**Hand-over note: restaurant waiter robot**

The customer supplies equipment to restaurants and canteens through dealers. Their clients are short of staff for carrying dishes. They want a waiter robot: a friendly standing figure that holds one tray, follows a magnetic track from kitchen to table, and returns once the dishes are taken. They expect to sell 150 a year.

What they need:

- **Load:** 5 kg anywhere on the tray, with room for two 200 mm bowls side by side. The rim is 800 to 1,050 mm above the floor, so that seated guests can reach it. The tray comes off for washing without tools.
- **Pace and power:** at least 0.6 m/s. A 24 V supply, 55 W on average, 8 hours a charge, recharged overnight within 10 hours.
- **Room:** no wider than 650 mm, no taller than 1.75 m, and able to turn round inside a 1.2 m circle.
- **Mass:** under 50 kg, so that two people can lift it into a van.
- **Floor:** hard and level, with threshold ramps of 1:12 at some doors.
- **People:** when someone steps in front on level floor, it stops within 0.5 m and does not tip, wherever the load stands. Staff need an emergency stop within standing reach.
- **Surroundings:** indoors, warm and damp near the kitchen, with spilt drinks and daily wiping.
- **Service:** a dealer changes the battery and reaches the electronics on site with hand tools, leaving the figure standing.

The track is already on the market, so its sizes are fixed: tape 30 mm wide and 1.2 mm thick, and 125 kHz floor cards of 85.6 x 54 mm that mark the tables.

The maker has a general workshop for metal, plastics, finishing and electronics. Moulders, foundries, printers, spring makers and catalogue houses are within easy reach.

# The design

**A tray far out in front**

The tray decides most of this machine. Its centre lies 304 mm ahead of the drive axle, and 5 kg may stand on its front edge. I budget 36 kg for the robot, but the pieces as sized add up to about 41 kg, so I calculate with 41, or 46 with the load. I estimate the loaded centre of mass at 17 mm ahead of the axle and 453 mm up. Both figures need weighing.

**Turning inside 1.2 m**

Two wheels driven in opposite directions turn the robot on the spot. With the axle in the middle, the tray's front corner sweeps a radius of 525 mm, a circle of 1.05 m. An axle at the back, 160 mm further aft, would give the tray stability but sweep 1.34 m, which is too much.

Castors fore and aft carry the body. One on the centre line at each end would run on the tape all day, so I use four, 46 mm to either side of it.

**Tyres that stay down on a ramp**

Six wheels on a rigid base do not all touch at a change of slope. Running forward, the castors touch at 144 mm ahead and 176 behind. A 1:12 ramp therefore moves the axle by 144 x 176 / 320 / 12 = 6.6 mm. The axle slides on four upright rods, 8 mm up and 12 down.

Four springs of 25 N and the axle's own 6 kg press the tyres down with 160 N in all. A steel cross member joins both drive units, so the axle cannot roll against the body. Running straight, the castors alone would resist 294 N x 46 mm = 14 N m sideways. The axle's 360 mm track adds 160 N x 180 mm = 29 N m.

**Torque at the wheels**

Starting up a 1:12 ramp at 0.35 m/s² takes 38 N for the slope, 16 for acceleration and about 9 for rolling: 63 N. On 125 mm wheels that is 1.97 N m each. A 25 W gearmotor gives 2 N m rated, 3.3 peak and 107 rpm, which is 0.70 m/s. The start needs friction of 63 / 160 = 0.39.

A wheel straight on the gearmotor would hang its load on a 15 mm shaft end. Instead, each wheel has its own 12 mm axle in two 6201 bearings, driven through a jaw coupling. The hub is dished, so the tread's middle lies over the outer bearing, 1 mm inside its centre.

**Stopping without a nosedive**

With the load on the tray's front edge, body and load weigh 394 N and centre 35 mm ahead of the axle. The moment holding the rear castors down is 394 x 0.109 − 100 x 0.144 = 28.5 N m. They lift at 28.5 / 0.453 = 63 N of braking. The controller brakes at 1 m/s², or 46 N, and never above 60 N. Rolling adds its 9 N to that cap, which must therefore drop to 54.

That margin comes from the battery and a 3.8 kg steel bar under it, both 160 mm behind the axle. Without the bar the castors would lift at about 36 N, too little for a 1 m/s² stop.

If a castor strikes an edge, the robot pitches 6 degrees onto a nylon skid 6 mm above the floor; two more at the sides wait for a slanting fall. With the load on the front edge, going over takes only some 10 J by estimate, while at full speed it carries 0.5 x 46 x 0.7² = 11 J, so such a knock is still to be tested. By these figures it can go over: the front castors and skids must move forward, under a longer hem, until that takes clearly more than 11 J, and the axle will need more travel on ramps. None of the changes I ask for is in the model that follows yet, and all of them hold up its release.

**Arms that carry, shells that do not**

Moving arms would have to hold the tray all day. With the load at a front corner, one shoulder sees 25 N m, twelve times a drive motor's rating. Arms and head are therefore fixed.

The shells could carry the tray, but a 3 mm nylon forearm has about a third of the stiffness of a 20 x 2 mm steel square tube, and nylon creeps. So a tube runs inside each arm, at 36 MPa in the worst case. It bolts to an aluminium bar in a yoke on a 35 mm square steel mast. The mast stands on an aluminium deck, on pillars from an 8 mm steel base plate. Plate and sheet are laser-cut, which needs no tooling at 150 a year.

**A skin that swells**

The figure is hollow and rounded all over. Injection tools for a torso some 800 mm high are hard to justify at this volume, and formed halves would leave long seams. I rotomould the shells in PA6, 4 mm thick for the body and 3 mm for head and limbs, and paint them.

From dry, damp makes nylon grow by about 0.7 %, which is 8.7 mm over the 1,245 mm from base plate to neck. The torso therefore stands on the skirt and slides on a steel ring at the neck. It has only 6 mm free above it, enough for 0.5 %, so the shells lie in warm, damp air before they are fitted, until they have grown by 0.3 %. The 0.4 % still to come takes 5 mm. Warmth takes the last one: nylon outgrows the steel mast by some 0.085 mm a degree, so 12 degrees use it up. The torso's neck must end lower, by an amount still to be worked out.

**Seeing track, legs and table edges**

Tape sensor and card reader hang in open bays, at least 30 mm from the steel of the base plate. An infrared array in the skirt sees from 20 degrees down to 40 up. From 325 mm high it loses anything at tray height nearer than 0.44 m to the tray. Three small sensors under the tray's front edge watch that gap. A light beam across the tray, 47 mm above its floor, tells when the bowls are gone. It crosses at mid-length only, so low plates escape it, and so do cups standing ahead of it or behind.

**Power and leads**

Eight hours at 55 W take 440 Wh. A 24 V, 20 Ah pack holds 480 and charges at 3 A in about 7 hours. The emergency stop cuts the motor supply by two separate contacts and lays the motors on a brake resistor.

Motor and floor-sensor leads pass grommets in the deck. One trunk climbs the mast. Head, arms and stop button part from it at latching connectors, each of its own size.

**Building it and opening it**

Base, castors, drives, deck and mast go together first, as a bare chassis that can run on tape with a battery, fuse, main switch and stop button lent for the trial. Skirt and torso drop over the mast. The arms plug in from the sides and the head from above, all screwed from behind through the screen's opening. Tray, battery and hatch come last. In service, four screws free the hatch to battery and boards. The tray rests on its frame, located by four pegs, and lifts off once its two beam sensors are unclipped by hand.

**Check against the brief**

- **Load 5 kg anywhere:** met by calculation for dishes at least 50 mm across, with 36 MPa in the arm tubes and about 80 in the aluminium bars when the load is at a front corner, against yield points of some 235 and 240. Fatigue at the sharp corners of the bars' slots has yet to be calculated. Something narrower and as heavy could tip the loose tray at a back corner.
- **Bowls:** met, flat tray floor 249 x 455 mm. **Return once cleared:** missed for dishes lower than 47 mm and for cups ahead of the beam or behind it, which it does not see. Load cells under the tray must replace the beam and weigh what is left. Where they stand has to be worked out, so that the loose tray does not tip on them.
- **Rim height:** met, 928 mm. **Washing:** met, no tools.
- **Speed:** met, 0.70 m/s at the motors' rated speed.
- **24 V:** met. **55 W and 8 hours:** to be tested, with the brakes' coils drawing too; the pack allows 8.7 hours at 55 W.
- **Recharge:** met, about 7 hours.
- **Width, height, turning circle:** met as drawn, 561 mm, 1,550 mm and 1.05 m; width and circle to be checked again with the contact strips and the wider track.
- **Mass:** about 41 kg by addition, over my own budget but under 50; to be weighed with the changes, which add to it.
- **Ramps 1:12:** missed, since without holding brakes it rolls off when it stops on one. Driving over them is to be tested: torque is at its rating before the changes add weight, and a wet floor may not give 0.39. Stronger gearmotors and stiffer wheel springs have to be worked out along with those changes.
- **Stop in 0.5 m:** 0.25 m plus reaction time by calculation, with the rear castors down; to be tested.
- **Emergency stop:** met, on the back at 930 mm.
- **Track:** to be tested on tape and cards.
- **Damp, spills and wiping:** to be tested, once the hatch's open vents, which lie above the battery's plugs, have hoods.
- **Service:** met for the battery, through the hatch. The boards' far screws lie some 300 mm inside, and reaching them is to be tested.

Two weak spots stay open. From rest the castors climb only some 3 mm, so the customer must be asked how high the lips of the door ramps are. Peak motor thrust, 106 N, can spin the tyres, so the controller must ease off when they slip.

Three others are graver. There is no holding brake, so unpowered it stays put only up to about 1:45, and stations must be level. Stopped on a door ramp it would roll off, so each wheel needs a spring-applied brake. The pair must hold the slope's 38 N yet stay under 54, so it must replace the brake resistor, which alone gives 46 at full speed. A sideways push of about 45 N at tray height starts it leaning, or 35 with the load 200 mm to one side. The drive wheels must stand further apart, within the 650 mm, which also makes room for the brakes, and the push that then tips it has to be worked out. There is no bumper. Padded contact strips must cut the motors: on the skirt's front and sides, and on the tray frame, reaching out past the tray's front and sides, which swing wide in a turn. How thick and soft they must be has to be worked out, since after a touch the robot runs on for about 0.25 m on level floor, plus reaction time, and further down a door ramp: 11 / (54 + 9 − 38) = 0.44 m at best.

design.py (build123d, millimetres) builds the pieces and their assembly, and ends with product, the parts list, where each made piece names the folder of its shop programs. Its other words: bodies: what moves as one, the first standing still; joins: how the copies of a body hold; joints: a tree, each at 0 in the pose drawn; stops: copies that meet at the end of a range; rolls: how it runs on the floor; springs: their two ends; cables: drawn only; order: each copy with the way it comes from, and how far; show: about six seconds of the product at work; along: threaded on before the wire is fixed; carries: the load of its use; yearly: how many are made in a year; spec: the ratings, loads, sizes and flows of such a product; drives: what moves each axis; tools: tool points with their payload. Part 1 of 4:

FILE: design.py
"""Restaurant waiter robot on a magnetic track. X forward, Y to its left, Z up, origin on the floor amid the drive wheels."""
import functools
import math
from bisect import bisect
from itertools import accumulate

from build123d import *


BODY_WALL, LIMB_WALL, MELT, POCKET_DRAFT, POCKET_ROUND, SHELL_EDGE = 4, 3, 1, 45, 10, 7  # MELT: how far the melt rounds a corner inside
RELIEF = 5  # the overskirt stands proud of apron and torso
HEM_Z, SEAM_Z = 28, 480
# Rows steer a fair curve: height, back, widest line, front, half width, fullness behind and before (2 is an ellipse), bust
SKIRT_ROWS = [(16, -204, 0, 204, 209, 2, 2, 0), (55, -234, 0, 234, 252, 2, 2, 0), (125, -258, 0, 258, 277, 2, 2, 0), (200, -264, 0, 265, 284, 2, 2, 0),
              (290, -248, 0, 253, 269, 2, 2, 0), (380, -220, 0, 228, 241, 2, 2, 0), (480, -193, 0, 203, 213, 2, 2, 0), (580, -174, 0, 186, 195, 2, 2, 0)]
TORSO_ROWS = [(400, -209, 0, 218, 230, 2, 2, 0), (480, -188, 0, 198, 208, 2, 2, 0), (560, -176, 0, 188, 196, 2, 2, 0), (660, -155, -3, 162, 176, 2, 2, 0),
              (760, -132, -7, 132, 149, 2.1, 2.1, 0), (830, -124, -10, 118, 141, 2.2, 2.45, 0), (910, -126, -13, 123, 150, 2.5, 2.85, 4),  # 12 clear of the tray's rim
              (990, -134, -14, 134, 160, 2.9, 2.7, 14), (1050, -140, -14, 156, 169, 3.2, 2.3, 36), (1100, -144, -14, 156, 175, 3.6, 2.3, 42),
              (1150, -147, -14, 132, 175, 4, 2.4, 22), (1187, -138, -14, 100, 174, 4, 2.1, 4), (1203, -122, -16, 80, 148, 3.4, 1.9, 0),
              (1216, -102, -19, 60, 100, 2.4, 2, 0), (1226, -89, -21, 44, 67, 2, 2, 0), (1245, -87, -21, 42, 65, 2, 2, 0), (1285, -84, -21, 40, 62, 2, 2, 0),
              (1330, -83, -21, 39, 61, 2, 2, 0)]
# The overskirt's edge from the side, front to back, and over the hip as seen from 45 degrees below
OVERSKIRT_EDGE = [(270, 268), (246, 290), (224, 327), (198, 369), (166, 411), (131, 453), (104, 482), (78, 504), (35, 528), (-20, 539), (-110, 540), (-300, 540)]
HIP_Y, HIP_EDGE = 200, [(135, -42), (104, -11), (78, 11), (35, 35), (-20, 42), (-70, 33), (-110, 10), (-140, -28), (-165, -90)]
SPIGOT_X, SPIGOT_R, SPIGOT_STRETCH, SPIGOT_H, SPIGOT_ROOT = 5, 178, 20, 20, 4  # the skirt's neck inside the torso
WAIST_PAD = (12, 30, 8)  # four foam pads on it, 15 thick when free, centre the torso, which stands on the skirt
HEAD_X, HEAD_Z, HEAD_R, NECK_Z, NECK_TOP, NECK_ROUND = -21, 1410, 140, 1276, 55, 10
TORSO_TOP = NECK_Z - 3  # nylon grows with damp and heat: the neck slides on its ring, 6 up and 12 down
SHOULDER_X, SHOULDER_Y, SHOULDER_Z = -14, 165, 1133
CAP_R, CAP_L, CAP_DROP, CAP_GAP = 59, 92, 46, 2
ARM_Y, ELBOW_Z, WRIST_X = 203, 850, 212
# Upper arm about its core, upward from the elbow's centre; forearm forward from it, "back" being its underside
UPPER_ARM_ROWS = [(-50, -27, 0, 31, 26, 3, 3.5, 0), (40, -32, 0, 35, 28, 3, 3.5, 0), (150, -39, 0, 40, 31, 2.8, 3.5, 0), (250, -38, 0, 38, 30, 2.8, 3.2, 0)]
FOREARM_ROWS = [(-50, -34, 0, 35, 33, 3.2, 3.2, 0), (50, -35, 0, 35, 34, 3.2, 3.2, 0), (150, -34, 0, 33, 34, 2.7, 2.7, 0), (240, -32, 0, 32, 32, 2, 2, 0)]
HAND_L, HAND_R, HAND_RISE, PALM_Z = 170, 43, 7, 880
HAND_PROFILE = [(-15, 30), (20, 36), (62, HAND_R), (108, 39), (146, 26)]  # along its axis, radius
VISOR_W_TOP, VISOR_W_LOW, VISOR_TOP, VISOR_SHOULDER, VISOR_LOW, VISOR_CORNER = 110, 100, 82, 62, -54, 24
REBATE_R, TAPE_T, WINDOW_TAPE_T = HEAD_R - 1, 0.8, 0.5  # visor and window are bedded on foam tape
VISOR_R = REBATE_R + TAPE_T
EAR_D, EAR_Y, EAR_H, EAR_RINGS, EAR_HOLE, EAR_HOLE_PITCH = 100, 130, 17, 4, 1.5, 7.5
TRAY_X, TRAY_Z, TRAY_L, TRAY_W, TRAY_H, TRAY_RIM, TRAY_CORNER, TRAY_T, TRAY_SLOPE = 304, 928, 324, 530, 42, 18, 32, 3, 20
TRAY_FLOOR = 2.6  # skimmed flat underneath, to lie on its frame
WINDOW_Z, WINDOW_W, WINDOW_H, WINDOW_CORNER, WINDOW_T, WEDGE_T = 325, 90, 46, 2, 1.5, 4  # a thin black pane on a black wedge
BEAM_L, BEAM_W, BEAM_Y, BEAM_CLIP, BEAM_JAW, BEAM_SLEEVE = 35, 14, 258, 1.5, 11, 7  # light beam across the tray; both ends clip over its rim
FEELER_X, FEELER_Y, FEELER_PITCH = 424, 205, 24  # three obstacle sensors under the tray's front edge
BOW_X, BOW_Z, BOW_D, NECK_R = -22.4, 1245, 64, 65.2
HEART = ["..xx...xx..", ".x..x.x..x.", "x....x....x", "x..xx.xx..x", "x.xxxxxxx.x", ".x.xxxxx.x.", "..x.xxx.x..", "...x.x.x...", "....x.x....", ".....x....."]
EYE_Y, EYE_PITCH, EYE_W, EYE_H = 35, 4.7, 62, 60

# ---- Openings and fixings of the shells
HEM_R, HEM_STRETCH, LUG_R, LUG_AT = 194, 20, 16, (92, 172)  # the skirt's floor: its opening, and the lugs that the base screws to
SKIRT_MOUTH, SHOULDER_HOLE, HAND_HOLE, DRIVER_WAY = 336, 51, 102, 16
HATCH_Z, HATCH_WAY, HATCH_CORNER, HATCH_LAP, HATCH_T, HATCH_SCREWS = 209, (200, 250), 20, 20, 3.1, (222, 190)  # to the battery and the boards
VENT_D, VENT_PITCH, VENTS, VENT_RISE = 6, 11, (11, 3), 92
PANEL_W, PANEL_H, PANEL_T, PANEL_CORNER, PANEL_SCREWS, PANEL_WAY, FUSE_HOLE = 140, 46, 2, 10, (124, 30), 23, 12.2
PANEL_SPOTS = SWITCH_AT, FUSE_AT, CHARGE_FUSE_AT, SOCKET_AT = [(28 * (1.5 - k), 0) for k in range(4)]
SCREEN_W, SCREEN_H, SCREEN_T, SCREEN_BODY, SCREEN_SCREWS = 216, 146, 12, (80, 56, 22), (202, 132)
STOP_SEAT, STOP_HOLE = 50, 22.3  # IEC 60947-5-1 panel hole
RANGER_WAY, RANGER_SCREWS, RANGER_EARS, RANGER_DIP = 35, 25, 3, 4  # it sees from 40 degrees up to 20 down: the floor from 0.9 m, and the skirt's whole width half a metre ahead
RANGER_NOSE, LENS_PITCH, LENS_WAY, WEDGE_SCREWS = (14, 7, 5), 7, 5, 60  # sender and receiver lie 0.5 behind the pane, square to it, and the tape parts them
VISOR_T, FACE_X, FACE_Z, FACE_SIZE, FACE_CORNER, FACE_T, FACE_PITCH, FACE_DRAFT = 2, 62, 12, (160, 108), 24, 3, (146, 48), 3
EYE_STANDOFF, EYE_HOLES, FACE_WAY, CAMERA_Z, CAMERA_PITCH = 30, [(-26, 25), (26, 25)], 12, 52, 22
NECK_GRID, NECK_WAY_X, NECK_WAY = (28, 54), -25, 18
EAR_T, EAR_PEG, EAR_PEG_R, MIC_D, MIC_L = 2, 7, 41, 9.7, 6.7
CAP_SLOT, CAP_SLOT_DEPTH, LEAD_X, LEAD_HOLE, DRAIN_X, DRAIN_D = 48, 50, 172, 12, 50, 4
CORE_PLAY, CORE_WAY, CORE_WAY_X, MITRE_WAY = 0.5, 11, 18.5, (-18, 34, 28)
RIVET_NUT, RIVET_NUT_L, RIVET_NUT_THREAD = {4: (6, 8), 5: (7, 9)}, 12, 5.5  # hole and countersunk head; the piece that is screwed on bears on the head
HATCH_NUT_HEAD = (9, 0.75)  # on the curved back the heads are flat, and stand in the gasket
INSERT_D, INSERT_L = 4, 3  # M3, melted in; the piece that is screwed on bears on the insert

# ---- Chassis
BASE_R, BASE_T = 200, 8
WHEEL_D, WHEEL_W, TYRE_T, TRACK = 125, 30, 10, 360
AXLE_Z, MOTOR_Y, BUMP, DROOP = WHEEL_D / 2, 122, 8, 12  # foot and crest of a 1:12 threshold ramp take 6.6
WHEEL_SLOT = (126, 46, 177)  # length, width, its middle from the centre line
CASTOR_X, CASTOR_Y, CASTOR_ROOM = 160, 46, 44  # four castors of short trail astride the tape, as far out as the hem allows
BRIDGE_X, BRIDGE_W, BRIDGE_T, BRIDGE_L, BRIDGE_FEET, BRIDGE_NOSE, NOSE_CHAMFER, CLINCH_HOLE = 134, 50, 4, 252, (28, 228), (59, 79), 6, 8.7
BRIDGE_GAP = 2 * (CASTOR_Y + CASTOR_ROOM)
SKID_D, SKID_Z, SKID_LEAD, SKID_BORE, SKID_SINK, WASHER_T = 24, 6, 3, 12.5, 7, 1.6  # three skids ahead of the castors catch it if it pitches; they clear a 1:12 ramp
NOSE_SKID_X, CHEEK_SKID, SKID_POST_D = 192, (160, 104), 20
BRACKET_X, BRACKET_W, BRACKET_T, BRACKET_GAP, BRACKET_H, BRACKET_L, BRACKET_FEET, BRACKET_WAY = 75, 24, 2, 170, 14, 218, 202, 9
BASE_SPINE, SENSOR_BAY, FLOOR_SENSOR_H, FLOOR_SENSOR_PITCH = 56, 184, 17, 60  # the floor sensors hang in open bays, 30 clear of all steel
BATTERY_X, BATTERY = -160, (100, 170, 108)
COUNTERWEIGHT, NUT_ROOM, NUT_ROOM_DEPTH = (110, 180, 25), 12, 8  # 3.8 kg of flat bar under the battery offset the loaded tray
CRADLE_T, CRADLE_LIP, CRADLE_LIPS, CRADLE_PITCH, CRADLE_CLINCH, PAD_T, STRAP_W = 2, 16, (108, 70), 45, 5.4, 6, 25
PILLAR_D, PILLAR_L, PILLAR_GRID = 20, 175, (164, 244)
DECK_D, DECK_T, DECK_BACK, DECK_WAY = 320, 6, -102, (-74, 92)  # cut off straight ahead of the battery
BOARD_L, BOARD_W, BOARD_T, BOARD_Y, BOARD_SCREWS = 110, 76, 1.6, 103, (100, 66)
MODULE_AT, MODULE, MODULE_PITCH = (112, 28), (50, 34), 42
RESISTOR_AT, RESISTOR, RESISTOR_SCREWS, RESISTOR_EAR, RESISTOR_PINS = (102, -72), (49, 14, 15), (39.7, 21.4), 2.5, 72  # the brake resistor; the deck is its heat sink
DRIVE_PLUGS = {"battery": (-47, 15.5), "stop": (-47, 2), "screen": (-48, -14), "charge": (-39.5, -29.5), "brake": (-23.5, 7), "right motor": (8, 30), "left motor": (30, 30), "link": (48, -12.5)}
CONTROL_PLUGS = {"link": (48, 0), "right encoder": (-48, -18), "left encoder": (-48, 0), "cards": (-48, 18), "tape": (-34, 31), "ranger": (-16, 31), "amplifier": (2, 31),
                 "remote": (24, 31), "screen": (-39, -31), "right eye": (-28.5, -31), "left eye": (-19.5, -31), "sender": (-10.5, -31), "receiver": (0, -31),
                 "right feeler": (11.5, -31), "middle feeler": (23, -31), "left feeler": (34.5, -31)}
EYE_PLUG = (0, 24)

# ---- Drive unit. Along its axle from the gearhead's face; Y is up
GEARHEAD, GEARHEAD_L, GEARHEAD_OFFSET, GEARHEAD_PCD, GEARHEAD_BOSS = 60, 42, 10, 70, 28  # 60 mm gearhead, ordered with this pilot and a short shaft
MOTOR_L, MOTOR_SHAFT, MOTOR_SHAFT_L = 118, 10, 15
COUPLING_D, COUPLING_Z, COUPLING_L, COUPLING_HUB, JAW_BORE, JAW_GAP, JAW_ANGLE, SPIDER_BORE = 25, 4, 26, 8, 15, 1, 50, 11  # jaw coupling; its halves plug together inside the carrier
COUPLING_KEY, COUPLING_KEY_DEPTH, COUPLING_KEY_ROOF = (8, 3, 3), 1.8, 1.4  # DIN 6885 key and keyways in each hub, with a set screw on the key
COUPLING_SCREWS = COUPLING_Z + COUPLING_HUB / 2, COUPLING_Z + COUPLING_L - COUPLING_HUB / 2
CARRIER_W, CARRIER_H, CARRIER_T, CARRIER_CORNER, ROD_X = 124, 66, 34, 4, 48
CROSS_W, CROSS_T, CROSS_SCREWS, CROSS_WAY = 60, 6, 28, (20, 96)  # the cross member makes one axle of both carriers, so that the wheels' track holds it upright
FLANGE_D, FLANGE_T, SNOUT_D, HOUSING_END, HOUSING_PILOT, HOUSING_BORE = 70, 5, 42, 68, 3, 24
AXLE_D, BEARING_D, BEARING_W, BEARING_Z, SPACER_D, SPACER_L, OUTER_SPACER_BORE = 12, 32, 10, 38, 17, 6, 27  # 6201 bearings
STUB_D, STUB_Z, COLLAR_D, COLLAR_Z = MOTOR_SHAFT, 19, 16, 32
HUB_Z, HUB_L, HUB_BOSS, HUB_WEB, HUB_RIM = BEARING_Z + 2 * (BEARING_W + SPACER_L), 14, 30, 5, 5
KEY_Z, KEY_DEPTH, KEY_HUB_DEPTH = HUB_Z + 6.5, 2.5, 1.8  # DIN 6885 keyways
ROD_D, ROD_HEX, ROD_HEX_T, ROD_WASHER_T = 10, 17, 3, 3
SPRING_D, SPRING_WIRE, SPRING_COILS, SPRING_L, SPRING_FREE = 20, 1.4, 10, 70, 112  # 25 N each, 18 in full droop: grip for the tyres, too little to lift the castors
SEAT_D, SEAT_T, SLEEVE_D = 22, 4, 14
CARRIER_LOW = HEM_Z + ROD_HEX_T + DROOP - AXLE_Z
GEARHEAD_HOLE = GEARHEAD_PCD / 2 * math.cos(math.radians(45))
GEARHEAD_HOLES = [(x, GEARHEAD_OFFSET + y) for x in (-GEARHEAD_HOLE, GEARHEAD_HOLE) for y in (-GEARHEAD_HOLE, GEARHEAD_HOLE)]
HOUSING_HOLES = [(x, side * (GEARHEAD_HOLE - GEARHEAD_OFFSET)) for x in (-GEARHEAD_HOLE, GEARHEAD_HOLE) for side in (-1, 1)]
TREAD_Z, AXLE_END = TRACK / 2 - MOTOR_Y - WHEEL_W / 2, HUB_Z + HUB_L - 0.5

# ---- Inner frame
MAST, MAST_WALL, TUBE_CORNER, MAST_X = 35, 2, 4, SHOULDER_X + 0.5
FOOT, FOOT_T, FOOT_SCREWS, GUSSET_W, GUSSET_H, GUSSET_T = 120, 6, 90, 36, 80, 4
YOKE_END, YOKE_SCREWS = 115, (55, 85)
NECK_PLATE_D, NECK_PLATE_T, NECK_RING_H, NECK_RING_WALL = 100, 4, 14, 2
NECK_TUBE, NECK_TUBE_Z, NECK_SCREW_Z = 30, 1060, (1075, 1105)  # the head's stem plugs into the mast, and is screwed through the screen's opening
BAR, BAR_CORNER, BAR_START, BAR_SLOT, BAR_SCREWS = 30, 3, 40, 8, 16
CORE, CORE_WALL, CORE_END, CORE_ACCESS = 20, 2, 330, 9.5
POST_X, POST_D, FRAME_T, FRAME_X, FRAME_RAIL, FRAME_BAR = (257, 317), 12, 5, (228, 434), 40, 24
FINGER_X, FINGER_Y, PEG_D, PEG_L, PEG_HOLE, PEG_PITCH = 184, 110, 10, 4.5, 12, 128  # the tray lies on its frame on four pegs, and lifts off to be washed
TIE_Z = (560, 760, 920)
HARNESS = {"stop": (-1, -1, 4), "right arm": (-1, 1, 8), "head": (1, -1, 10), "left arm": (1, 1, 6)}  # connectors on the mast: side, behind or before, poles
HARNESS_Z, HARNESS_T, HARNESS_H, HARNESS_NOSE, HARNESS_GRIP = 1020, 9, 22, 10, 8
BASE_Z = HEM_Z - BASE_T
DECK_Z = HEM_Z + PILLAR_L
FOOT_Z = DECK_Z + DECK_T
NECK_PLATE_Z, NECK_HOLE = NECK_Z - NECK_PLATE_T, NECK_PLATE_D + 2
NECK_TUBE_L = NECK_PLATE_Z + NECK_PLATE_T / 2 - NECK_TUBE_Z
MAST_L, YOKE_L, BAR_L = NECK_PLATE_Z - FOOT_Z - FOOT_T, YOKE_END - MAST / 2, ARM_Y - CORE / 2 + BAR_SLOT - BAR_START
UPRIGHT_L, REACH_L = SHOULDER_Z + BAR / 2 - ELBOW_Z, CORE_END - SHOULDER_X
FRAME_Z = TRAY_Z - TRAY_H - FRAME_T
POST_L, WAVE_T = FRAME_Z - ELBOW_Z - CORE / 2, 0.5
UPPER_ARM_L, FOREARM_L = SHOULDER_Z - CAP_DROP - ELBOW_Z, WRIST_X - SHOULDER_X
CLEAR = {3: 3.4, 4: 4.5, 5: 5.5, 6: 6.6, 8: 9}  # ISO 273 clearance holes
SUNK = {3: 6.9, 4: 9.2, 5: 11.4}  # countersinks for ISO 10642 heads
PITCH = {3: 0.5, 4: 0.7, 5: 0.8, 6: 1, 8: 1.25}
TAP_DRILL = {3: 2.5, 4: 3.3, 5: 4.2, 6: 5, 8: 6.8}
SIDES = (-1, 1)  # its right, its left
UP, DOWN = (Align.CENTER, Align.CENTER, Align.MIN), (Align.CENTER, Align.CENTER, Align.MAX)

# ---- Catalogue sizes of bought units
CASTOR_D = 50  # wheel diameter
CASTOR_W = 20  # tread width
CASTOR_H = 70  # total height, floor to plate top
CASTOR_PL = 60  # plate length
CASTOR_PW = 60  # plate width
CASTOR_PT = 2  # plate thickness
CASTOR_HX = 48  # bolt holes apart, along the plate's length
CASTOR_HY = 48  # bolt holes apart, along its width
CASTOR_HOLE = 6.2  # bolt hole
CASTOR_OFF = 16  # axle behind the swivel axis
CASTOR_HUB = 25  # hub length, between the fork's legs
CASTOR_AXLE = 6  # axle bolt
CASTOR_T = 2  # fork sheet thickness
CASTOR_RACE = 40  # diameter of the swivel bearing
CASTOR_RH = 8  # height of the swivel bearing
BUSH_BORE = 10  # shaft diameter
BUSH_OD = 16  # outside diameter
BUSH_L = 16  # length in all, flange included
BUSH_FLANGE = 22  # flange diameter
BUSH_T = 3  # flange thickness
BUSH_CH = 0.4  # chamfers
KEY_B = 4  # width
KEY_H = 4  # height
KEY_L = 10  # length over the round ends
KEY_CHAMFER = 0.2  # chamfer of the long edges
CIRCLIP_T = 1.2  # ring thickness
CIRCLIP_LUG = 5.4  # height of the lugs, across the ring
CIRCLIP_B = 3.2  # ring's width opposite the gap
CIRCLIP_HOLE = 2.5  # plier holes
CIRCLIP_GROOVE = 33.7  # groove diameter
CIRCLIP_GAP = 6.6  # gap between the lugs, fitted
STOP_D = 22  # threaded body in the hole
STOP_COLLAR = 29.5  # collar diameter
STOP_COLLAR_H = 11  # collar height
STOP_HEAD = 40  # mushroom head diameter
STOP_HEAD_H = 19  # head height
STOP_RISE = 39  # head's top above the panel
STOP_TRAVEL = 5  # travel to the latch
STOP_PANEL = BODY_WALL  # panel thickness
STOP_MAX_PANEL = 5  # thickest panel
STOP_NUT = 29  # fixing ring diameter
STOP_NUT_H = 6  # fixing ring height
STOP_DEEP = 47  # depth behind the panel's front
STOP_BLOCK_W = 10  # width of one contact block
STOP_BLOCK_L = 38  # length of the contact blocks
STOP_BLOCKS = 2  # contact blocks side by side
STOP_SCREW = 5.5  # head of a terminal screw, turned from behind
SWITCH_HOLE = 20  # hole in the panel
SWITCH_BEZEL = 23  # bezel's diameter
SWITCH_LIP = 2  # bezel's height above the panel
SWITCH_PANEL_MIN = 0.8  # thinnest panel
SWITCH_PANEL_MAX = 2.5  # thickest panel
SWITCH_DEPTH = 14  # body behind the panel's front, without terminals
SWITCH_BALL = 16.6  # rocker's diameter
SWITCH_TIP = 10  # rocker's tilt to either side
SWITCH_TABS = [(0, -3.5), (0, 3.5)]  # terminals' places
SWITCH_TAB = 4.8  # terminals' width
SWITCH_TAB_T = 0.8  # terminals' thickness
SWITCH_TAB_L = 8  # terminals' length
SOCKET_RING = 3  # pins on the circle
SOCKET_PC = 7.6  # pins' circle
SOCKET_PIND = 2  # pin diameter
SOCKET_THREAD = 16  # thread, pitch 1 mm
SOCKET_FRONT = 11.5  # from the panel's back to the front end
SOCKET_FLANGE = 19  # flange diameter
SOCKET_FT = 2.5  # flange thickness
SOCKET_REAR = 16  # diameter behind the flange
SOCKET_BACK = 7.5  # from the panel's back to the insert's end
SOCKET_CUP = 4.5  # length of the solder cups
SOCKET_L = 23.5  # length overall
SOCKET_INSIDE = 13.2  # bore for the plug
SOCKET_NUT = 18  # nut across flats
SOCKET_NUTT = 2  # nut thickness
SPEAKER_W = 52  # frame's width, both ways
SPEAKER_DEEP = 32  # depth behind the flange
SPEAKER_CUT = 48  # cut-out
SPEAKER_PITCH = 42  # between the screw holes, both ways
SPEAKER_HOLE = 3.4  # screw hole
SPEAKER_TRAY = 18  # basket depth
SPEAKER_MAG = 40  # magnet diameter
SPEAKER_MAG_T = 8  # magnet thickness
SPEAKER_MAG_ID = 20  # magnet's hole
SPEAKER_PLATE = 3  # thickness of each steel plate at the magnet
STANDOFF_M = 3  # both threads, major diameter
STANDOFF_PITCH = 0.5  # thread pitch
STANDOFF_L = 10  # length of the hexagon, the height that it gives
STANDOFF_STUD = 6  # stud length
STANDOFF_AF = 5.5  # width across flats
STANDOFF_DEPTH = 6  # female thread depth
GROMMET_HOLE = 30  # hole in the panel
GROMMET_T = DECK_T  # panel thickness
GROMMET_BORE = 24  # bore, for the cable
GROMMET_OD = 37  # flange diameter
GROMMET_F = 2  # flange thickness, each side


def fair(rows, steps=24):
    """Rows in fine steps along the cubic B-spline that the given rows steer."""
    rows = [[2 * a - b for a, b in zip(rows[0], rows[1])], *rows, [2 * a - b for a, b in zip(rows[-1], rows[-2])]]
    weights = [((1 - t) ** 3, 3 * t ** 3 - 6 * t * t + 4, -3 * t ** 3 + 3 * t * t + 3 * t + 1, t ** 3) for t in (k / steps for k in range(steps))]
    return [[sum(w * v for w, v in zip(four, column)) / 6 for column in zip(*rows[k:k + 4])] for k in range(len(rows) - 3) for four in weights] + [rows[-2]]


def on_row(row, turn):
    """The point of a row's outline at that angle from the front."""
    z, back, mid, front, half, full_back, full_front, bust = row
    c, s = math.cos(turn), math.sin(turn)
    full, depth = (full_front, front - mid) if c > 0 else (full_back, mid - back)
    r = (abs(c) ** full + abs(s) ** full) ** (-1 / full)
    y = half * r * s
    swell = bust * max(c, 0) ** 2 * math.exp(-(y / 125) ** 4) * (1 - 0.45 * math.exp(-(y / 62) ** 2))
    return Vector(mid + depth * r * c + swell, y, z)


@functools.cache
def lofted(rows, wall, span, levels, around):
    fine, lines = fair(rows), []
    for turn in (math.radians(135 + 360 * k / around) for k in range(around)):
        line = [on_row(row, turn) for row in fine]
        if wall:
            across = [on_row(row, turn + 0.01) - on_row(row, turn - 0.01) for row in fine]
            along = [line[min(k + 1, len(line) - 1)] - line[max(k - 1, 0)] for k in range(len(line))]
            line = [p - a.cross(b).normalized() * wall for p, a, b in zip(line, across, along)]
        lines.append([tuple(p) for p in line])

    def cut(z):
        spots = [(line, min(max(bisect(line, z, key=lambda p: p[2]), 1), len(line) - 1)) for line in lines]
        return [tuple(a + (b - a) * (z - line[k - 1][2]) / (line[k][2] - line[k - 1][2]) for a, b in zip(line[k - 1], line[k])) for line, k in spots]

    heights = [span[0] + (span[1] - span[0]) * k / 800 for k in range(801)]
    cuts = [cut(z) for z in heights]
    run = [0, *accumulate(max(math.dist(p, q) for p, q in zip(a, b)) for a, b in zip(cuts, cuts[1:]))]
    picks = [min(bisect(run, run[-1] * k / levels), 800) if k else 0 for k in range(levels + 1)]
    return Solid.make_loft([Wire([Edge.make_spline(cuts[k], periodic=True, parameters=list(range(around + 1)))]) for k in picks])


def skin(rows, wall, span, levels=16, around=32):
    """A smooth solid along Z over span, lying wall inside the surface of the rows."""
    return lofted(tuple(rows), wall, span, levels, around)


def beyond(plane, size=3000):
    """All that lies on the side of a plane to which it points."""
    return plane * Pos(-size / 2, -size / 2) * Solid.make_box(size, size, size)


def shelled(outer, room):
    """The wall between a body and its room, which are cut level underneath."""
    outside, inside = outer.faces().sort_by(Axis.Z), room.faces().sort_by(Axis.Z)
    return Solid(Shell([*outside[1:], *inside[1:], Face(outside[0].outer_wire(), [inside[0].outer_wire()])]))


def under_edge(points, plane, wall, reach):
    """All that lies more than wall below an edge, which is drawn on a plane from front to back."""
    edge = Edge.make_spline(points)
    line = [edge @ (k / 24) + (edge % (k / 24)).cross(Vector(0, 0, -1)) * wall for k in range(25)]
    low = min(p.Y for p in line) - reach
    with BuildPart() as room:
        with BuildSketch(plane):
            with BuildLine():
                top = Spline(line)
                Polyline(top @ 1, (line[-1].X, low), (line[0].X, low), top @ 0)
            make_face()
        extrude(amount=reach, both=True)
    return room.part


def pocket(plane, width, height, corner, wall, draft=POCKET_DRAFT, blend=0, reach=45):
    """A recess on a plane with a flat bottom of that size, grown by wall."""
    slope = math.radians(draft)
    grow = blend * math.tan(math.pi / 4 - slope / 2) + wall / math.cos(slope) + reach * math.tan(slope)
    with BuildPart() as recess:
        with BuildSketch(plane.offset(reach)):
            RectangleRounded(width + 2 * grow, height + 2 * grow, corner + grow)
        extrude(amount=-reach - wall, taper=draft)
        if wall or blend:
            fillet(recess.faces().sort_by(Axis(plane.origin, plane.z_dir))[0].edges(), blend + wall * (1 if blend else 1.25))
    return recess.part


def facing(x, z, lean, way=1):
    """A plane on the centre line that faces forward (way 1) or back (-1) and leans up by lean; its y points up."""
    return Plane((x, 0, z), x_dir=(0, way, 0), z_dir=(way * math.cos(math.radians(lean)), 0, math.sin(math.radians(lean))))


WINDOW_LEAN = 14
WINDOW_PLANE = facing(234, WINDOW_Z, WINDOW_LEAN)
MIC_PLANE = facing(44.5, 1231, 20)  # under the bow, far from the speakers
HATCH_PLANE, PANEL_PLANE, SCREEN_PLANE, STOP_PLANE = facing(-270, HATCH_Z, 0, -1), facing(-196, 414, 15, -1), facing(-119, 1070, 0, -1), facing(-120, 930, -4, -1)
MITRE = Plane((0, 0, 0), x_dir=(1, 0, 1), z_dir=(-1, 0, 1))  # through the elbow's centre, facing the upper arm


@functools.cache
def skirt_body(wall):
    """The lower skirt as a solid, wall inside its skin."""
    span = (HEM_Z + wall, SEAM_Z - wall)
    with BuildPart() as body:
        add(skin(SKIRT_ROWS, wall, span))
        add(beyond(Plane.XY.offset(200)).cut(under_edge(OVERSKIRT_EDGE, Plane.XZ, wall, 400), skin(SKIRT_ROWS, wall + RELIEF, (190, SEAM_Z + 10))), mode=Mode.SUBTRACT)  # apron
        with BuildSketch(Plane.XY.offset(SEAM_Z - 10)):
            with Locations((SPIGOT_X, 0)):
                SlotCenterToCenter(2 * SPIGOT_STRETCH, 2 * (SPIGOT_R - wall), rotation=90)
        extrude(amount=10 + SPIGOT_H - wall)
        fillet(body.faces().filter_by(Plane.XY).filter_by_position(Axis.Z, span[1] - 0.1, span[1] + 0.1)[0].inner_wires()[0].edges(), SPIGOT_ROOT + wall)
        fillet(body.faces().sort_by(Axis.Z)[-1].edges(), SHELL_EDGE - wall)
        add(pocket(WINDOW_PLANE, WINDOW_W + 1, WINDOW_H + 1, 2.5, wall, blend=4), mode=Mode.SUBTRACT)
        add(pocket(PANEL_PLANE, PANEL_W + 2, PANEL_H + 2, PANEL_CORNER + 1, wall, blend=POCKET_ROUND), mode=Mode.SUBTRACT)
    return body.part


@functools.cache
def torso_body(wall, low=SEAM_Z):
    """Upper skirt, chest and neck as a solid from low up, wall inside their skin."""
    with BuildPart() as body:
        add(skin(TORSO_ROWS, wall, (SEAM_Z - 20, NECK_Z + 44), 66, 48))
        split(bisect_by=Plane.XY.offset(TORSO_TOP - wall), keep=Keep.BOTTOM)
        hip = skin(SKIRT_ROWS, wall, (SEAM_Z - 15, 560), 6) & under_edge(HIP_EDGE, Plane((0, -HIP_Y, SEAM_Z), (1, 0, 0), (0, -1, -1)), wall, 160)
        add(hip)  # the overskirt rises over each hip; its edge slants there
        mirror(hip, about=Plane.XZ)
        split(bisect_by=Plane.XY.offset(low))
        with BuildSketch(Plane((BOW_X, 0, TORSO_TOP - NECK_ROUND), (1, 0, 0), (0, -1, 0))):  # the neck's top edge is rounded
            with Locations((NECK_TOP, 0)):
                Rectangle(2 * NECK_ROUND, 2 * NECK_ROUND, align=Align.MIN)
                Circle(NECK_ROUND - wall + 0.1, mode=Mode.SUBTRACT)
        revolve(axis=Axis((BOW_X, 0, 0), (0, 0, 1)), mode=Mode.SUBTRACT)
        for side in (1, -1):
            add(beyond(Plane((0, side * (SHOULDER_Y - wall), 0), z_dir=(0, side, 0))) & beyond(Plane.XY.offset(900)), mode=Mode.SUBTRACT)
        add(pocket(SCREEN_PLANE, SCREEN_W + 2, SCREEN_H + 2, 11, wall, blend=POCKET_ROUND), mode=Mode.SUBTRACT)
        add(pocket(STOP_PLANE, STOP_SEAT, STOP_SEAT, 20, wall, blend=POCKET_ROUND), mode=Mode.SUBTRACT)
    return body.part


def visor_outline(grow):
    """The visor seen from the front, about the head's centre."""
    with BuildSketch() as outline:
        with BuildLine():
            brow = ThreePointArc((VISOR_W_TOP, VISOR_SHOULDER), (0, VISOR_TOP), (-VISOR_W_TOP, VISOR_SHOULDER))
            chin = ThreePointArc((-VISOR_W_LOW, VISOR_LOW + 8), (0, VISOR_LOW), (VISOR_W_LOW, VISOR_LOW + 8))
            ThreePointArc(brow @ 1, (-VISOR_W_TOP, 5), chin @ 0)
            ThreePointArc(chin @ 1, (VISOR_W_TOP, 5), brow @ 0)
        make_face()
        fillet(outline.vertices(), VISOR_CORNER)
        if grow:
            offset(amount=grow)
    return Face(Wire([Edge.make_three_point_arc(e @ 0, e @ 0.5, e @ 1) for e in outline.edges()]))


def visor_ramp(wall):
    """A funnel through the slanted rim of the visor's rebate; inside the wall, the rim runs out as a longer ramp."""
    outline, step, ramp, rings = visor_outline(0.3).outer_wire(), HEAD_R - REBATE_R, wall + 0.5, []
    for grow, radius, x in ((-ramp, None, 40), (-ramp, REBATE_R - wall - step, None), (2 * ramp, HEAD_R - wall + step, None), (2 * ramp, None, HEAD_R + 10)):
        rays = [p * math.tan(math.asin(p.length / REBATE_R) + grow / REBATE_R) / p.length for p in (outline @ (k / 80) for k in range(80))]
        spots = [Vector(1, p.X, p.Y) * x if x else Vector(1, p.X, p.Y).normalized() * radius for p in rays]
        rings.append(Wire([Edge.make_spline(spots, periodic=True, parameters=list(range(81)))]))
    return Solid.make_loft(rings, ruled=True)


def face_pocket(wall):
    return pocket(facing(FACE_X, FACE_Z, 0), FACE_SIZE[0] + 3, FACE_SIZE[1] + 3, FACE_CORNER + 1.5, wall, draft=FACE_DRAFT, reach=90)


@functools.cache
def head_body(wall):
    """The head as a solid about its centre, wall inside its skin."""
    with BuildPart() as body:
        Sphere(HEAD_R - wall, rotation=(0, 0, 180))
        split(bisect_by=Plane.XY.offset(NECK_Z - HEAD_Z + wall))
        for side in (1, -1):
            split(bisect_by=Plane((0, side * (EAR_Y - wall), 0), z_dir=(0, -side, 0)))
        add(visor_ramp(wall) - Rot(0, 0, 180) * Solid.make_sphere(REBATE_R - wall), mode=Mode.SUBTRACT)
        add(face_pocket(wall), mode=Mode.SUBTRACT)
        if wall:
            fillet([e for e in body.edges(Select.LAST) if all(abs((e @ t).length - (REBATE_R - wall)) < 0.01 for t in (0, 0.5, 1))], MELT)
    return body.part


@functools.cache
def cap_body(wall):
    """The shoulder cap as a solid; Z points away from the torso, Y up."""
    turns = [math.radians(a) for a in range(0, 91, 9)]
    radii = [(math.cos(t) ** 2.5 + math.sin(t) ** 2.5) ** -0.4 for t in turns]
    with BuildPart() as body:
        with BuildSketch(Plane.YZ):
            with BuildLine():
                dome = Spline([((CAP_R - wall) * r * math.cos(t), (CAP_L - wall) * r * math.sin(t)) for t, r in zip(turns, radii)], tangents=[(0, 1), (-1, 0)])
                Polyline(dome @ 1, (0, 0), dome @ 0)
            make_face()
        revolve(axis=Axis.Z)
        split(bisect_by=Plane((0, wall - CAP_DROP, 0), z_dir=(0, 1, 0)))
        if wall:
            split(bisect_by=Plane.XY.offset(wall))
    return body.part


@functools.cache
def upper_arm_body(wall):
    with BuildPart() as body:
        add(skin(UPPER_ARM_ROWS, wall, (-45, UPPER_ARM_L - wall), 8))
        split(bisect_by=MITRE.offset(wall))
        if wall:
            fillet(body.faces().filter_by(MITRE)[0].edges(), MELT / 2)
    return body.part


@functools.cache
def forearm_body(wall):
    with BuildPart() as body:
        add(Plane((0, 0, 0), x_dir=(0, 0, 1), z_dir=(1, 0, 0)) * skin(FOREARM_ROWS, wall, (-45, FOREARM_L - wall), 8))
        split(bisect_by=MITRE.offset(-wall), keep=Keep.BOTTOM)
        if wall:
            fillet(body.faces().filter_by(MITRE)[0].edges(), MELT / 2)
    return body.part


@functools.cache
def hand_body(wall):
    """The mitten hand as a solid, from the middle of the wrist; its palm is flat."""
    curve = Edge.make_spline([*HAND_PROFILE, (HAND_L, 0)], tangents=[(1, 0.17), (0, -1)])
    line = [curve @ (k / 20) + (curve % (k / 20)).cross(Vector(0, 0, 1)) * wall for k in range(21)]
    with BuildPart() as body:
        with BuildSketch(Plane.XZ.rotated((0, -HAND_RISE, 0))) as profile:
            with BuildLine():
                back = Spline(line, tangents=[(1, 0.17), (0, -1)])
                Polyline(back @ 1, (line[0].X, 0), back @ 0)
            make_face()
        revolve(axis=Axis((0, 0, 0), (math.cos(math.radians(HAND_RISE)), 0, math.sin(math.radians(HAND_RISE)))))
        split(bisect_by=Plane.YZ.offset(wall))
        split(bisect_by=Plane.XY.offset(PALM_Z - ELBOW_Z - wall), keep=Keep.BOTTOM)
    return body.part


def grid(x, y):
    """The corners of a centred rectangle."""
    return [(i * x / 2, j * y / 2) for i in SIDES for j in SIDES]


def ring_of(pcd, count, start=0):
    return [(pcd / 2 * math.cos(a), pcd / 2 * math.sin(a)) for a in (math.radians(start + 360 * k / count) for k in range(count))]


def sideways(side, x, y, z):
    """A plane y from the centre line that faces outward on that side; its y points up."""
    return Plane((x, side * y, z), x_dir=(-side, 0, 0), z_dir=(0, side, 0))


def holes(plane, spots, d, depth, above=2):
    """Drilled holes down from a plane, to subtract."""
    return [plane * Pos(x, y, -depth) * Solid.make_cylinder(d / 2, depth + above) for x, y in spots]


def countersunk(plane, spots, d, head, depth):
    """Holes with a 90 degree countersink down from a plane, to subtract."""
    outline = Wire.make_polygon([(0, 0, 1), (head / 2 + 1, 0, 1), (d / 2, 0, (d - head) / 2), (d / 2, 0, -depth), (0, 0, -depth)])
    return [plane * Pos(x, y) * Solid.revolve(Face(outline), 360, Axis.Z) for x, y in spots]


def spotted(plane, spots, d, depth):
    """Blind holes down from a plane that end in the drill's point, to subtract."""
    outline = Wire.make_polygon([(0, 0, 1), (d / 2, 0, 1), (d / 2, 0, -depth), (0, 0, -depth - d / 2 * math.tan(math.radians(31)))])
    return [plane * Pos(x, y) * Solid.revolve(Face(outline), 360, Axis.Z) for x, y in spots]


def underneath(z):
    """A level plane that faces down."""
    return Plane((0, 0, z), x_dir=(1, 0, 0), z_dir=(0, 0, -1))


def tapped(plane, spots, m, depth):
    """Blind threads down from a plane, drilled four pitches deeper, to subtract."""
    r, floor = TAP_DRILL[m] / 2, -depth - 4 * PITCH[m]
    outline = Wire.make_polygon([(0, 0, 1), (m / 2, 0, 1), (m / 2, 0, -depth), (r, 0, -depth), (r, 0, floor), (0, 0, floor - r * math.tan(math.radians(20)))])
    return [plane * Pos(x, y) * Solid.revolve(Face(outline), 360, Axis.Z) for x, y in spots]


# ---- Shells
LUGS = grid(2 * LUG_AT[0], 2 * LUG_AT[1])
HEAD_SCREWS = grid(*NECK_GRID)
WEDGE_SPOTS, RANGER_SPOTS, LENSES = ([(s * pitch / 2, 0) for s in SIDES] for pitch in (WEDGE_SCREWS, RANGER_SCREWS, LENS_PITCH))
FACE_PLANE = Plane.YZ.offset(FACE_X)
FACE_SCREWS = [(x, FACE_Z + y) for x, y in grid(*FACE_PITCH)]
EYE_POSTS = [(side * EYE_Y + x, y) for side in SIDES for x, y in EYE_HOLES]
OUTER_POSTS = [EYE_POSTS[0], EYE_POSTS[-1]]
EAR_PEGS = ring_of(2 * EAR_PEG_R, 3, 90)


def hem_opening():
    with BuildSketch() as opening:
        SlotCenterToCenter(2 * HEM_STRETCH, 2 * HEM_R, rotation=90)
        for x, y in LUGS:
            SlotCenterPoint((1.2 * x, 1.2 * y), (x, y), 2 * LUG_R, mode=Mode.SUBTRACT)
        with GridLocations(2 * CASTOR_X, 0, 2, 1):
            SlotCenterToCenter(2 * CASTOR_Y, 2 * CASTOR_ROOM, rotation=90)  # the castors swing here
        fillet([v for v in opening.vertices() if abs(v.X) > 1 and abs(math.hypot(v.X, abs(v.Y) - HEM_STRETCH) - HEM_R) < 0.1], 12)
    return opening.sketch


def rounded(width, height, corner, at=(0, 0)):
    with BuildSketch() as outline:
        with Locations(at):
            RectangleRounded(width, height, corner)
    return outline.sketch


DRIVER_WAYS = [(side * y, SHOULDER_Z - SCREEN_PLANE.origin.Z) for side in SIDES for y in YOKE_SCREWS]  # to the shoulder screws
CORE_CUT = rounded(CORE + 2 * CORE_PLAY, CORE + 2 * CORE_PLAY, TUBE_CORNER)
MITRE_CUT = rounded(MITRE_WAY[1] - MITRE_WAY[0], MITRE_WAY[2], 8, ((MITRE_WAY[0] + MITRE_WAY[1]) / 2, 0))
ALONG_ARM = Plane((0, 0, 0), x_dir=(0, 0, 1), z_dir=(1, 0, 0))
HATCH_DEPTH, VENT_SPOTS = 85, [((i - VENTS[0] // 2) * VENT_PITCH, VENT_RISE + (j - VENTS[1] // 2) * VENT_PITCH) for i in range(VENTS[0]) for j in range(VENTS[1])]


def over_skirt(height):
    return skin(SKIRT_ROWS, -height, (HEM_Z, SEAM_Z))


@functools.cache
def hatch_seats():
    """Planes that touch the skirt's back under the hatch's screws."""
    back = over_skirt(0).faces().sort_by(SortBy.AREA)[-1]
    hits = [min(back.find_intersection_points(Axis(HATCH_PLANE.from_local_coords((x, y, 0)), -HATCH_PLANE.z_dir)), key=lambda hit: hit[0].X) for x, y in grid(*HATCH_SCREWS)]
    return [Plane(spot, z_dir=normal) for spot, normal in hits]


def hatch_outline(lap):
    return rounded(HATCH_WAY[0] + 2 * lap, HATCH_WAY[1] + 2 * lap, HATCH_CORNER + lap)


def hatch_layer(low, high, lap, d):
    """What lies between two heights over the skirt's back, out to lap beyond its opening, with holes of d for the screws."""
    with BuildPart() as layer:
        extrude(HATCH_PLANE * hatch_outline(lap), amount=-HATCH_DEPTH)
        add(over_skirt(high), mode=Mode.INTERSECT)
        add(over_skirt(low), mode=Mode.SUBTRACT)
        add([hole for seat in hatch_seats() for hole in holes(seat, [(0, 0)], d, 2, 6)], mode=Mode.SUBTRACT)
    return layer.part


def make_skirt():
    with BuildPart() as skirt:
        add(skirt_body(0))
        add(skirt_body(BODY_WALL), mode=Mode.SUBTRACT)
        extrude(Plane.XY.offset(HEM_Z - 1) * hem_opening(), amount=BODY_WALL + 2, mode=Mode.SUBTRACT)
        add(holes(Plane.XY.offset(SEAM_Z + SPIGOT_H), [(SPIGOT_X, 0)], SKIRT_MOUTH, 6) + holes(PANEL_PLANE, PANEL_SPOTS, PANEL_WAY, 6), mode=Mode.SUBTRACT)
        extrude(HATCH_PLANE * hatch_outline(0), amount=-HATCH_DEPTH, mode=Mode.SUBTRACT)
        add([hole for seat in hatch_seats() for hole in holes(seat, [(0, 0)], RIVET_NUT[4][0], 6)], mode=Mode.SUBTRACT)
        for plane, spots in ((underneath(HEM_Z), LUGS), (PANEL_PLANE, grid(*PANEL_SCREWS))):
            add(countersunk(plane, spots, *RIVET_NUT[4], 6), mode=Mode.SUBTRACT)
        add(holes(WINDOW_PLANE, [(0, 0)], RANGER_WAY, 6) + holes(WINDOW_PLANE, WEDGE_SPOTS, INSERT_D, 6), mode=Mode.SUBTRACT)
    return skirt.part


def make_hatch():
    with BuildPart() as hatch:
        add(hatch_layer(TAPE_T, TAPE_T + HATCH_T, HATCH_LAP, CLEAR[5]))
        add(holes(HATCH_PLANE, VENT_SPOTS, VENT_D, HATCH_DEPTH), mode=Mode.SUBTRACT)
    return hatch.part


def make_torso():
    with BuildPart() as torso:
        add(shelled(torso_body(0), torso_body(BODY_WALL)))
        add(countersunk(SCREEN_PLANE, grid(*SCREEN_SCREWS), *RIVET_NUT[4], 6) + holes(SCREEN_PLANE, [(0, 0)], HAND_HOLE, 6) + holes(SCREEN_PLANE, DRIVER_WAYS, DRIVER_WAY, 6)
            + holes(STOP_PLANE, [(0, 0)], STOP_HOLE, 6) + holes(Plane.XY.offset(TORSO_TOP), [(HEAD_X, 0)], NECK_HOLE, 6) + holes(MIC_PLANE, [(0, 0)], MIC_D + 0.1, 6)
            + [h for side in SIDES for h in holes(sideways(side, SHOULDER_X, SHOULDER_Y, SHOULDER_Z), [(0, 0)], SHOULDER_HOLE, 6)], mode=Mode.SUBTRACT)
    return torso.part


def make_head():
    with BuildPart() as head:
        add(head_body(0))
        add(head_body(LIMB_WALL), mode=Mode.SUBTRACT)
        add(holes(FACE_PLANE, [(0, FACE_Z)], HAND_HOLE, 5) + holes(FACE_PLANE, OUTER_POSTS, 10, 5), mode=Mode.SUBTRACT)  # for a hand, and for two nuts
        floor = underneath(NECK_Z - HEAD_Z)
        add(holes(FACE_PLANE, FACE_SCREWS, INSERT_D, 5) + countersunk(floor, HEAD_SCREWS, *RIVET_NUT[5], 5) + holes(floor, [(NECK_WAY_X, 0)], NECK_WAY, 5), mode=Mode.SUBTRACT)
        for side in SIDES:
            seat = sideways(side, 0, EAR_Y, 0)
            add(holes(seat, [(0, 0)], SPEAKER_CUT, 5) + holes(seat, grid(SPEAKER_PITCH, SPEAKER_PITCH), INSERT_D, 5) + holes(seat, EAR_PEGS, EAR_PEG + 0.4, 5), mode=Mode.SUBTRACT)
    return head.part


def make_visor():
    with BuildPart() as visor:
        Sphere(VISOR_R + VISOR_T, rotation=(0, 0, 180))
        Sphere(VISOR_R, rotation=(0, 0, 180), mode=Mode.SUBTRACT)
        with BuildSketch(Plane.YZ.offset(20)):
            add(visor_outline(0))
        extrude(amount=HEAD_R, mode=Mode.INTERSECT)
    return visor.part


def make_ear():
    crown = ((EAR_D / 2) ** 2 + EAR_H ** 2) / (2 * EAR_H)
    with BuildPart() as ear:
        with Locations((0, 0, EAR_H - crown)):
            dome = Sphere(crown)
            Sphere(crown - EAR_T, mode=Mode.SUBTRACT)
        split(bisect_by=Plane.XY)
        with Locations([(x, y, -LIMB_WALL - 1) for x, y in EAR_PEGS]):
            Cylinder(EAR_PEG / 2, EAR_H, align=UP)
        add(dome, mode=Mode.INTERSECT)
        chamfer(ear.edges().group_by(Axis.Z)[0], 0.6)
        with Locations([(0, 0), *(spot for k in range(1, EAR_RINGS + 1) for spot in ring_of(2 * k * EAR_HOLE_PITCH, 6 * k))]):
            Cylinder(EAR_HOLE / 2, 2 * EAR_H, align=UP, mode=Mode.SUBTRACT)  # sound holes
    return ear.part


def cap_slot():
    with BuildSketch() as slot:
        SlotCenterPoint((0, -CAP_R / 2), (0, 0), CAP_SLOT)
    return slot.sketch


def make_shoulder_cap():
    with BuildPart() as cap:
        add(cap_body(0))
        add(cap_body(LIMB_WALL), mode=Mode.SUBTRACT)
        extrude(Plane.XY.offset(-1) * cap_slot(), amount=CAP_SLOT_DEPTH + 1, mode=Mode.SUBTRACT)  # passes over bar and core
    return cap.part


def make_upper_arm():  # the arm parts at elbow and wrist so that it threads over its core
    with BuildPart() as arm:
        add(upper_arm_body(0))
        add(upper_arm_body(LIMB_WALL), mode=Mode.SUBTRACT)
        top = Plane.XY.offset(UPPER_ARM_L)
        extrude(top * CORE_CUT, amount=6, both=True, mode=Mode.SUBTRACT)
        extrude(MITRE * MITRE_CUT, amount=LIMB_WALL + 1, both=True, mode=Mode.SUBTRACT)
        add(holes(top, [(CORE_WAY_X, 0)], CORE_WAY, 6), mode=Mode.SUBTRACT)
    return arm.part


def make_forearm():
    with BuildPart() as arm:
        add(forearm_body(0))
        add(forearm_body(LIMB_WALL), mode=Mode.SUBTRACT)
        extrude(ALONG_ARM.offset(FOREARM_L) * CORE_CUT, amount=6, both=True, mode=Mode.SUBTRACT)
        extrude(MITRE * MITRE_CUT, amount=LIMB_WALL + 1, both=True, mode=Mode.SUBTRACT)
        add(holes(Plane.XY.offset(36), [(LEAD_X, 0)], LEAD_HOLE, 12), mode=Mode.SUBTRACT)
    return arm.part


def make_hand():
    with BuildPart() as hand:
        add(hand_body(0))
        add(hand_body(LIMB_WALL), mode=Mode.SUBTRACT)
        extrude(ALONG_ARM * CORE_CUT, amount=6, both=True, mode=Mode.SUBTRACT)
        add(holes(Plane.XY.offset(PALM_Z - ELBOW_Z), [(x - WRIST_X, 0) for x in POST_X], POST_D + 0.5, 6), mode=Mode.SUBTRACT)
        add(holes(underneath(-HAND_R), [(DRAIN_X, 0)], DRAIN_D, HAND_R / 2), mode=Mode.SUBTRACT)  # drain
    return hand.part


FRAME_SCREWS, PEGS = [(x - TRAY_X, side * ARM_Y) for x in POST_X for side in SIDES], grid(PEG_PITCH, 2 * ARM_Y)

def tray_form(under, margin):
    """A slab of the tray's plan and margin, with its well; its face lies that far under the tray's upper face."""
    lean = math.radians(TRAY_SLOPE)
    grow = under * (1 / math.cos(lean) - math.tan(lean))
    with BuildPart() as form:
        with BuildSketch(Plane.XY.offset(-under)):
            RectangleRounded(TRAY_L - 2 * (TRAY_RIM - grow), TRAY_W - 2 * (TRAY_RIM - grow), TRAY_CORNER - 6 + grow)
        extrude(amount=(under or TRAY_FLOOR) - TRAY_H, taper=TRAY_SLOPE)
        fillet(form.faces().sort_by(Axis.Z)[0].edges(), 7 + under)
        with BuildSketch(Plane.XY.offset(-under)):
            Rectangle(TRAY_L + 2 * margin, TRAY_W + 2 * margin)
        extrude(amount=20)
        fillet(form.faces().filter_by(Plane.XY).sort_by(Axis.Z)[1].inner_wires()[0].edges(), 4 - under)
    return form.part


def make_tray():
    with BuildPart() as tray:
        add(tray_form(TRAY_T, 10))
        add(tray_form(0, 20), mode=Mode.SUBTRACT)
        extrude(rounded(TRAY_L, TRAY_W, TRAY_CORNER), amount=2 * TRAY_H, both=True, mode=Mode.INTERSECT)
    return tray.part


WEDGE_FACE = Plane(Pos(0, 0, WEDGE_T) * Rot(RANGER_DIP, 0, 0))  # faces the way that the obstacle sensor looks
WEDGE_SEAT, WEDGE_SINK = WEDGE_FACE.offset(-RANGER_NOSE[2]), 0.3


def make_sensor_wedge():  # on the skirt's flat, under the pane; its boss stands in the skirt's hole and carries the sensor
    with BuildPart() as wedge:
        extrude(WEDGE_FACE * rounded(WINDOW_W, WINDOW_H, WINDOW_CORNER), amount=-2 * WEDGE_T)
        split(bisect_by=Plane.XY)
        with BuildSketch(WEDGE_SEAT):
            Circle(RANGER_WAY / 2 - 0.3)
        extrude(amount=RANGER_NOSE[2] / 2)
        extrude(WEDGE_SEAT * rounded(RANGER_NOSE[0] + 0.5, RANGER_NOSE[1] + 0.5, 1), amount=2 * WEDGE_T, mode=Mode.SUBTRACT)
        add(holes(WEDGE_FACE, RANGER_SPOTS, INSERT_D, 2 * WEDGE_T) + countersunk(Plane.XY.offset(WEDGE_T - WEDGE_SINK), WEDGE_SPOTS, CLEAR[3], SUNK[3], 2 * WEDGE_T), mode=Mode.SUBTRACT)
    return wedge.part


# ---- Flat and bent pieces. Holes of a thread's size are tapped
def make_window():
    with BuildPart() as window:
        extrude(rounded(WINDOW_W, WINDOW_H, WINDOW_CORNER), amount=WINDOW_T)
    return window.part


def make_switch_panel():
    with BuildPart() as panel:
        with BuildSketch():
            RectangleRounded(PANEL_W, PANEL_H, PANEL_CORNER)
            for spots, d in ((grid(*PANEL_SCREWS), CLEAR[5]), ([SWITCH_AT], SWITCH_HOLE + 0.1), ([FUSE_AT, CHARGE_FUSE_AT], FUSE_HOLE), ([SOCKET_AT], SOCKET_THREAD + 0.2)):
                with Locations(spots):
                    Circle(d / 2, mode=Mode.SUBTRACT)
        extrude(amount=PANEL_T)
    return panel.part


CAMERA_SCREWS = [(s * CAMERA_PITCH / 2, CAMERA_Z) for s in SIDES]
FACE_WAYS = [(side * EYE_Y + EYE_PLUG[0], EYE_PLUG[1]) for side in SIDES] + [(0, CAMERA_Z)]


def make_face_plate():
    with BuildPart() as plate:
        with BuildSketch():
            with Locations((0, FACE_Z)):
                RectangleRounded(*FACE_SIZE, FACE_CORNER)
            for spots, d in ((FACE_SCREWS + EYE_POSTS + CAMERA_SCREWS, CLEAR[3]), (FACE_WAYS, FACE_WAY)):
                with Locations(spots):
                    Circle(d / 2, mode=Mode.SUBTRACT)
        extrude(amount=FACE_T)
    return plate.part


RODS = grid(2 * ROD_X, 2 * MOTOR_Y + CARRIER_T)
BRIDGE_SCREWS = [(end * BRIDGE_X + x, y) for end in SIDES for x, y in grid(*BRIDGE_FEET)]
BRACKET_SCREWS = grid(2 * BRACKET_X, BRACKET_FEET)
CHEEK_SKIDS = [(CHEEK_SKID[0], side * CHEEK_SKID[1]) for side in SIDES]


def make_base_plate():
    with BuildPart() as base:
        with BuildSketch() as plan:
            SlotCenterToCenter(2 * HEM_STRETCH, 2 * BASE_R, rotation=90)
            with GridLocations(BASE_SPINE + BASE_R, 0, 2, 1):
                RectangleRounded(BASE_R, SENSOR_BAY, 12, mode=Mode.SUBTRACT)  # the floor sensors hang and the castors swing here
            fillet([v for v in plan.vertices() if abs(v.X) > CASTOR_X], 4)
            with GridLocations(0, 2 * WHEEL_SLOT[2], 1, 2):
                RectangleRounded(*WHEEL_SLOT[:2], 4, mode=Mode.SUBTRACT)
            for spots, d in ((RODS, ROD_D), (grid(*PILLAR_GRID), CLEAR[6]), (LUGS, CLEAR[5]), (BRIDGE_SCREWS + CHEEK_SKIDS, 6), (BRACKET_SCREWS, 4)):  # the rods' holes are reamed H7
                with Locations(spots):
                    Circle(d / 2, mode=Mode.SUBTRACT)
        extrude(amount=BASE_T)
    return base.part


CROSS_SPOTS = grid(CROSS_SCREWS, 2 * MOTOR_Y + CARRIER_T)


def make_cross_member():
    with BuildPart() as member:
        with BuildSketch():
            RectangleRounded(CROSS_W, 2 * (MOTOR_Y + CARRIER_T), 4)
            RectangleRounded(*CROSS_WAY, 6, mode=Mode.SUBTRACT)  # for the motors' leads
            with Locations(CROSS_SPOTS):
                Circle(CLEAR[6] / 2, mode=Mode.SUBTRACT)
        extrude(amount=CROSS_T)
    return member.part


def hat(gap, height, length, width, t):
    """A bent top hat along Y, gap wide and height high inside; every inside radius is t."""
    half = [(0, height), (gap / 2, height), (gap / 2, 0), (length / 2, 0), (length / 2, t), (gap / 2 + t, t), (gap / 2 + t, height + t), (0, height + t)]
    with BuildPart() as bent:
        with BuildSketch(Plane.YZ) as section:
            Polygon(*half[1:-1], *[(-y, z) for y, z in half[-2:0:-1]], align=None)
            for corners, radius in (((half[1], half[5]), t), ((half[2], half[6]), 2 * t)):
                fillet([v for v in section.vertices() if any(math.dist((abs(v.X), v.Y), c) < 0.01 for c in corners)], radius)
        extrude(amount=width / 2, both=True)
    return bent.part


BRIDGE_H, SWIVELS = CASTOR_H - HEM_Z, [(CASTOR_X - BRIDGE_X, side * CASTOR_Y) for side in SIDES]
CASTOR_BOLTS = [(x + dx, y + dy) for x, y in SWIVELS for dx, dy in grid(CASTOR_HX, CASTOR_HY)]
NOSE_SKID, CRADLE_SCREWS = (NOSE_SKID_X - BRIDGE_X, 0), [(0, 0), (CRADLE_PITCH, 0)]
NOSE_HALF = ((BRIDGE_W / 2, BRIDGE_NOSE[1]), (BRIDGE_NOSE[0] - NOSE_CHAMFER, BRIDGE_NOSE[1]), (BRIDGE_NOSE[0], BRIDGE_NOSE[1] - NOSE_CHAMFER),  # its corners pass the skirt's hem
             (BRIDGE_NOSE[0], 3 * SKID_POST_D / 2), (NOSE_SKID[0] + SKID_POST_D / 2, STRAP_W / 2))
NOSE_OUTLINE = [(x, side * y) for side in SIDES for x, y in NOSE_HALF[::-side]]


def make_castor_bridge():  # the front one carries a skid, the rear one counterweight and battery
    with BuildPart() as bridge:
        add(hat(BRIDGE_GAP, BRIDGE_H, BRIDGE_L, BRIDGE_W, BRIDGE_T))
        with BuildSketch(Plane.XY.offset(BRIDGE_H)):
            Polygon(*NOSE_OUTLINE, align=None)
        extrude(amount=BRIDGE_T)
        for spots, d in ((grid(*BRIDGE_FEET) + [NOSE_SKID], CLEAR[6]), (CASTOR_BOLTS, CLINCH_HOLE)):
            with Locations(spots):
                Hole(d / 2)
        add(countersunk(underneath(BRIDGE_H), CRADLE_SCREWS, CLEAR[4], SUNK[4], BRIDGE_T + 1), mode=Mode.SUBTRACT)
    return bridge.part


def make_sensor_bracket():
    with BuildPart() as bracket:
        add(hat(BRACKET_GAP, BRACKET_H, BRACKET_L, BRACKET_W, BRACKET_T))
        for pitch, d in ((BRACKET_FEET, CLEAR[4]), (FLOOR_SENSOR_PITCH, CLEAR[3])):
            with GridLocations(0, pitch, 1, 2):
                Hole(d / 2)
        Hole(BRACKET_WAY / 2)
    return bracket.part


CRADLE_FIXINGS, CASTOR_NUTS = ([(-x - BRIDGE_X - BATTERY_X, y) for x, y in spots] for spots in (CRADLE_SCREWS, CASTOR_BOLTS))
CRADLE_FLOOR = BATTERY[:2]


def make_counterweight():  # it sits over the castors' nuts, and the cradle's screws clamp it to the bridge
    with BuildPart() as weight:
        Box(*COUNTERWEIGHT, align=UP)
        with Locations(CRADLE_FIXINGS):
            Hole(CLEAR[4] / 2)
        add(spotted(underneath(0), CASTOR_NUTS, NUT_ROOM, NUT_ROOM_DEPTH), mode=Mode.SUBTRACT)
    return weight.part


def make_battery_cradle():
    with BuildPart() as cradle:
        Box(*CRADLE_FLOOR, CRADLE_T, align=UP)
        for turn in range(4):  # a lip on each side
            edge = CRADLE_FLOOR[turn % 2] / 2
            with BuildSketch(Plane.XZ.rotated((0, 0, 90 * turn))):
                with BuildLine():
                    outer = RadiusArc((edge, 0), (edge + 2 * CRADLE_T, 2 * CRADLE_T), -2 * CRADLE_T)
                    inner = RadiusArc((edge, CRADLE_T), (edge + CRADLE_T, 2 * CRADLE_T), -CRADLE_T)
                    Polyline(outer @ 1, (edge + 2 * CRADLE_T, CRADLE_LIP), (edge + CRADLE_T, CRADLE_LIP), inner @ 1)
                    Line(inner @ 0, outer @ 0)
                make_face()
            extrude(amount=CRADLE_LIPS[turn % 2] / 2, both=True)
        with Locations(CRADLE_FIXINGS):
            Hole(CRADLE_CLINCH / 2)
    return cradle.part


def make_battery_pad():
    with BuildPart() as pad:
        with BuildSketch():
            RectangleRounded(*CRADLE_FLOOR, 5)
            with Locations(CRADLE_FIXINGS):
                Circle(NUT_ROOM / 2, mode=Mode.SUBTRACT)
        extrude(amount=PAD_T)
    return pad.part


BOARD_POSTS = [(x, side * BOARD_Y + y) for side in SIDES for x, y in grid(*BOARD_SCREWS)]
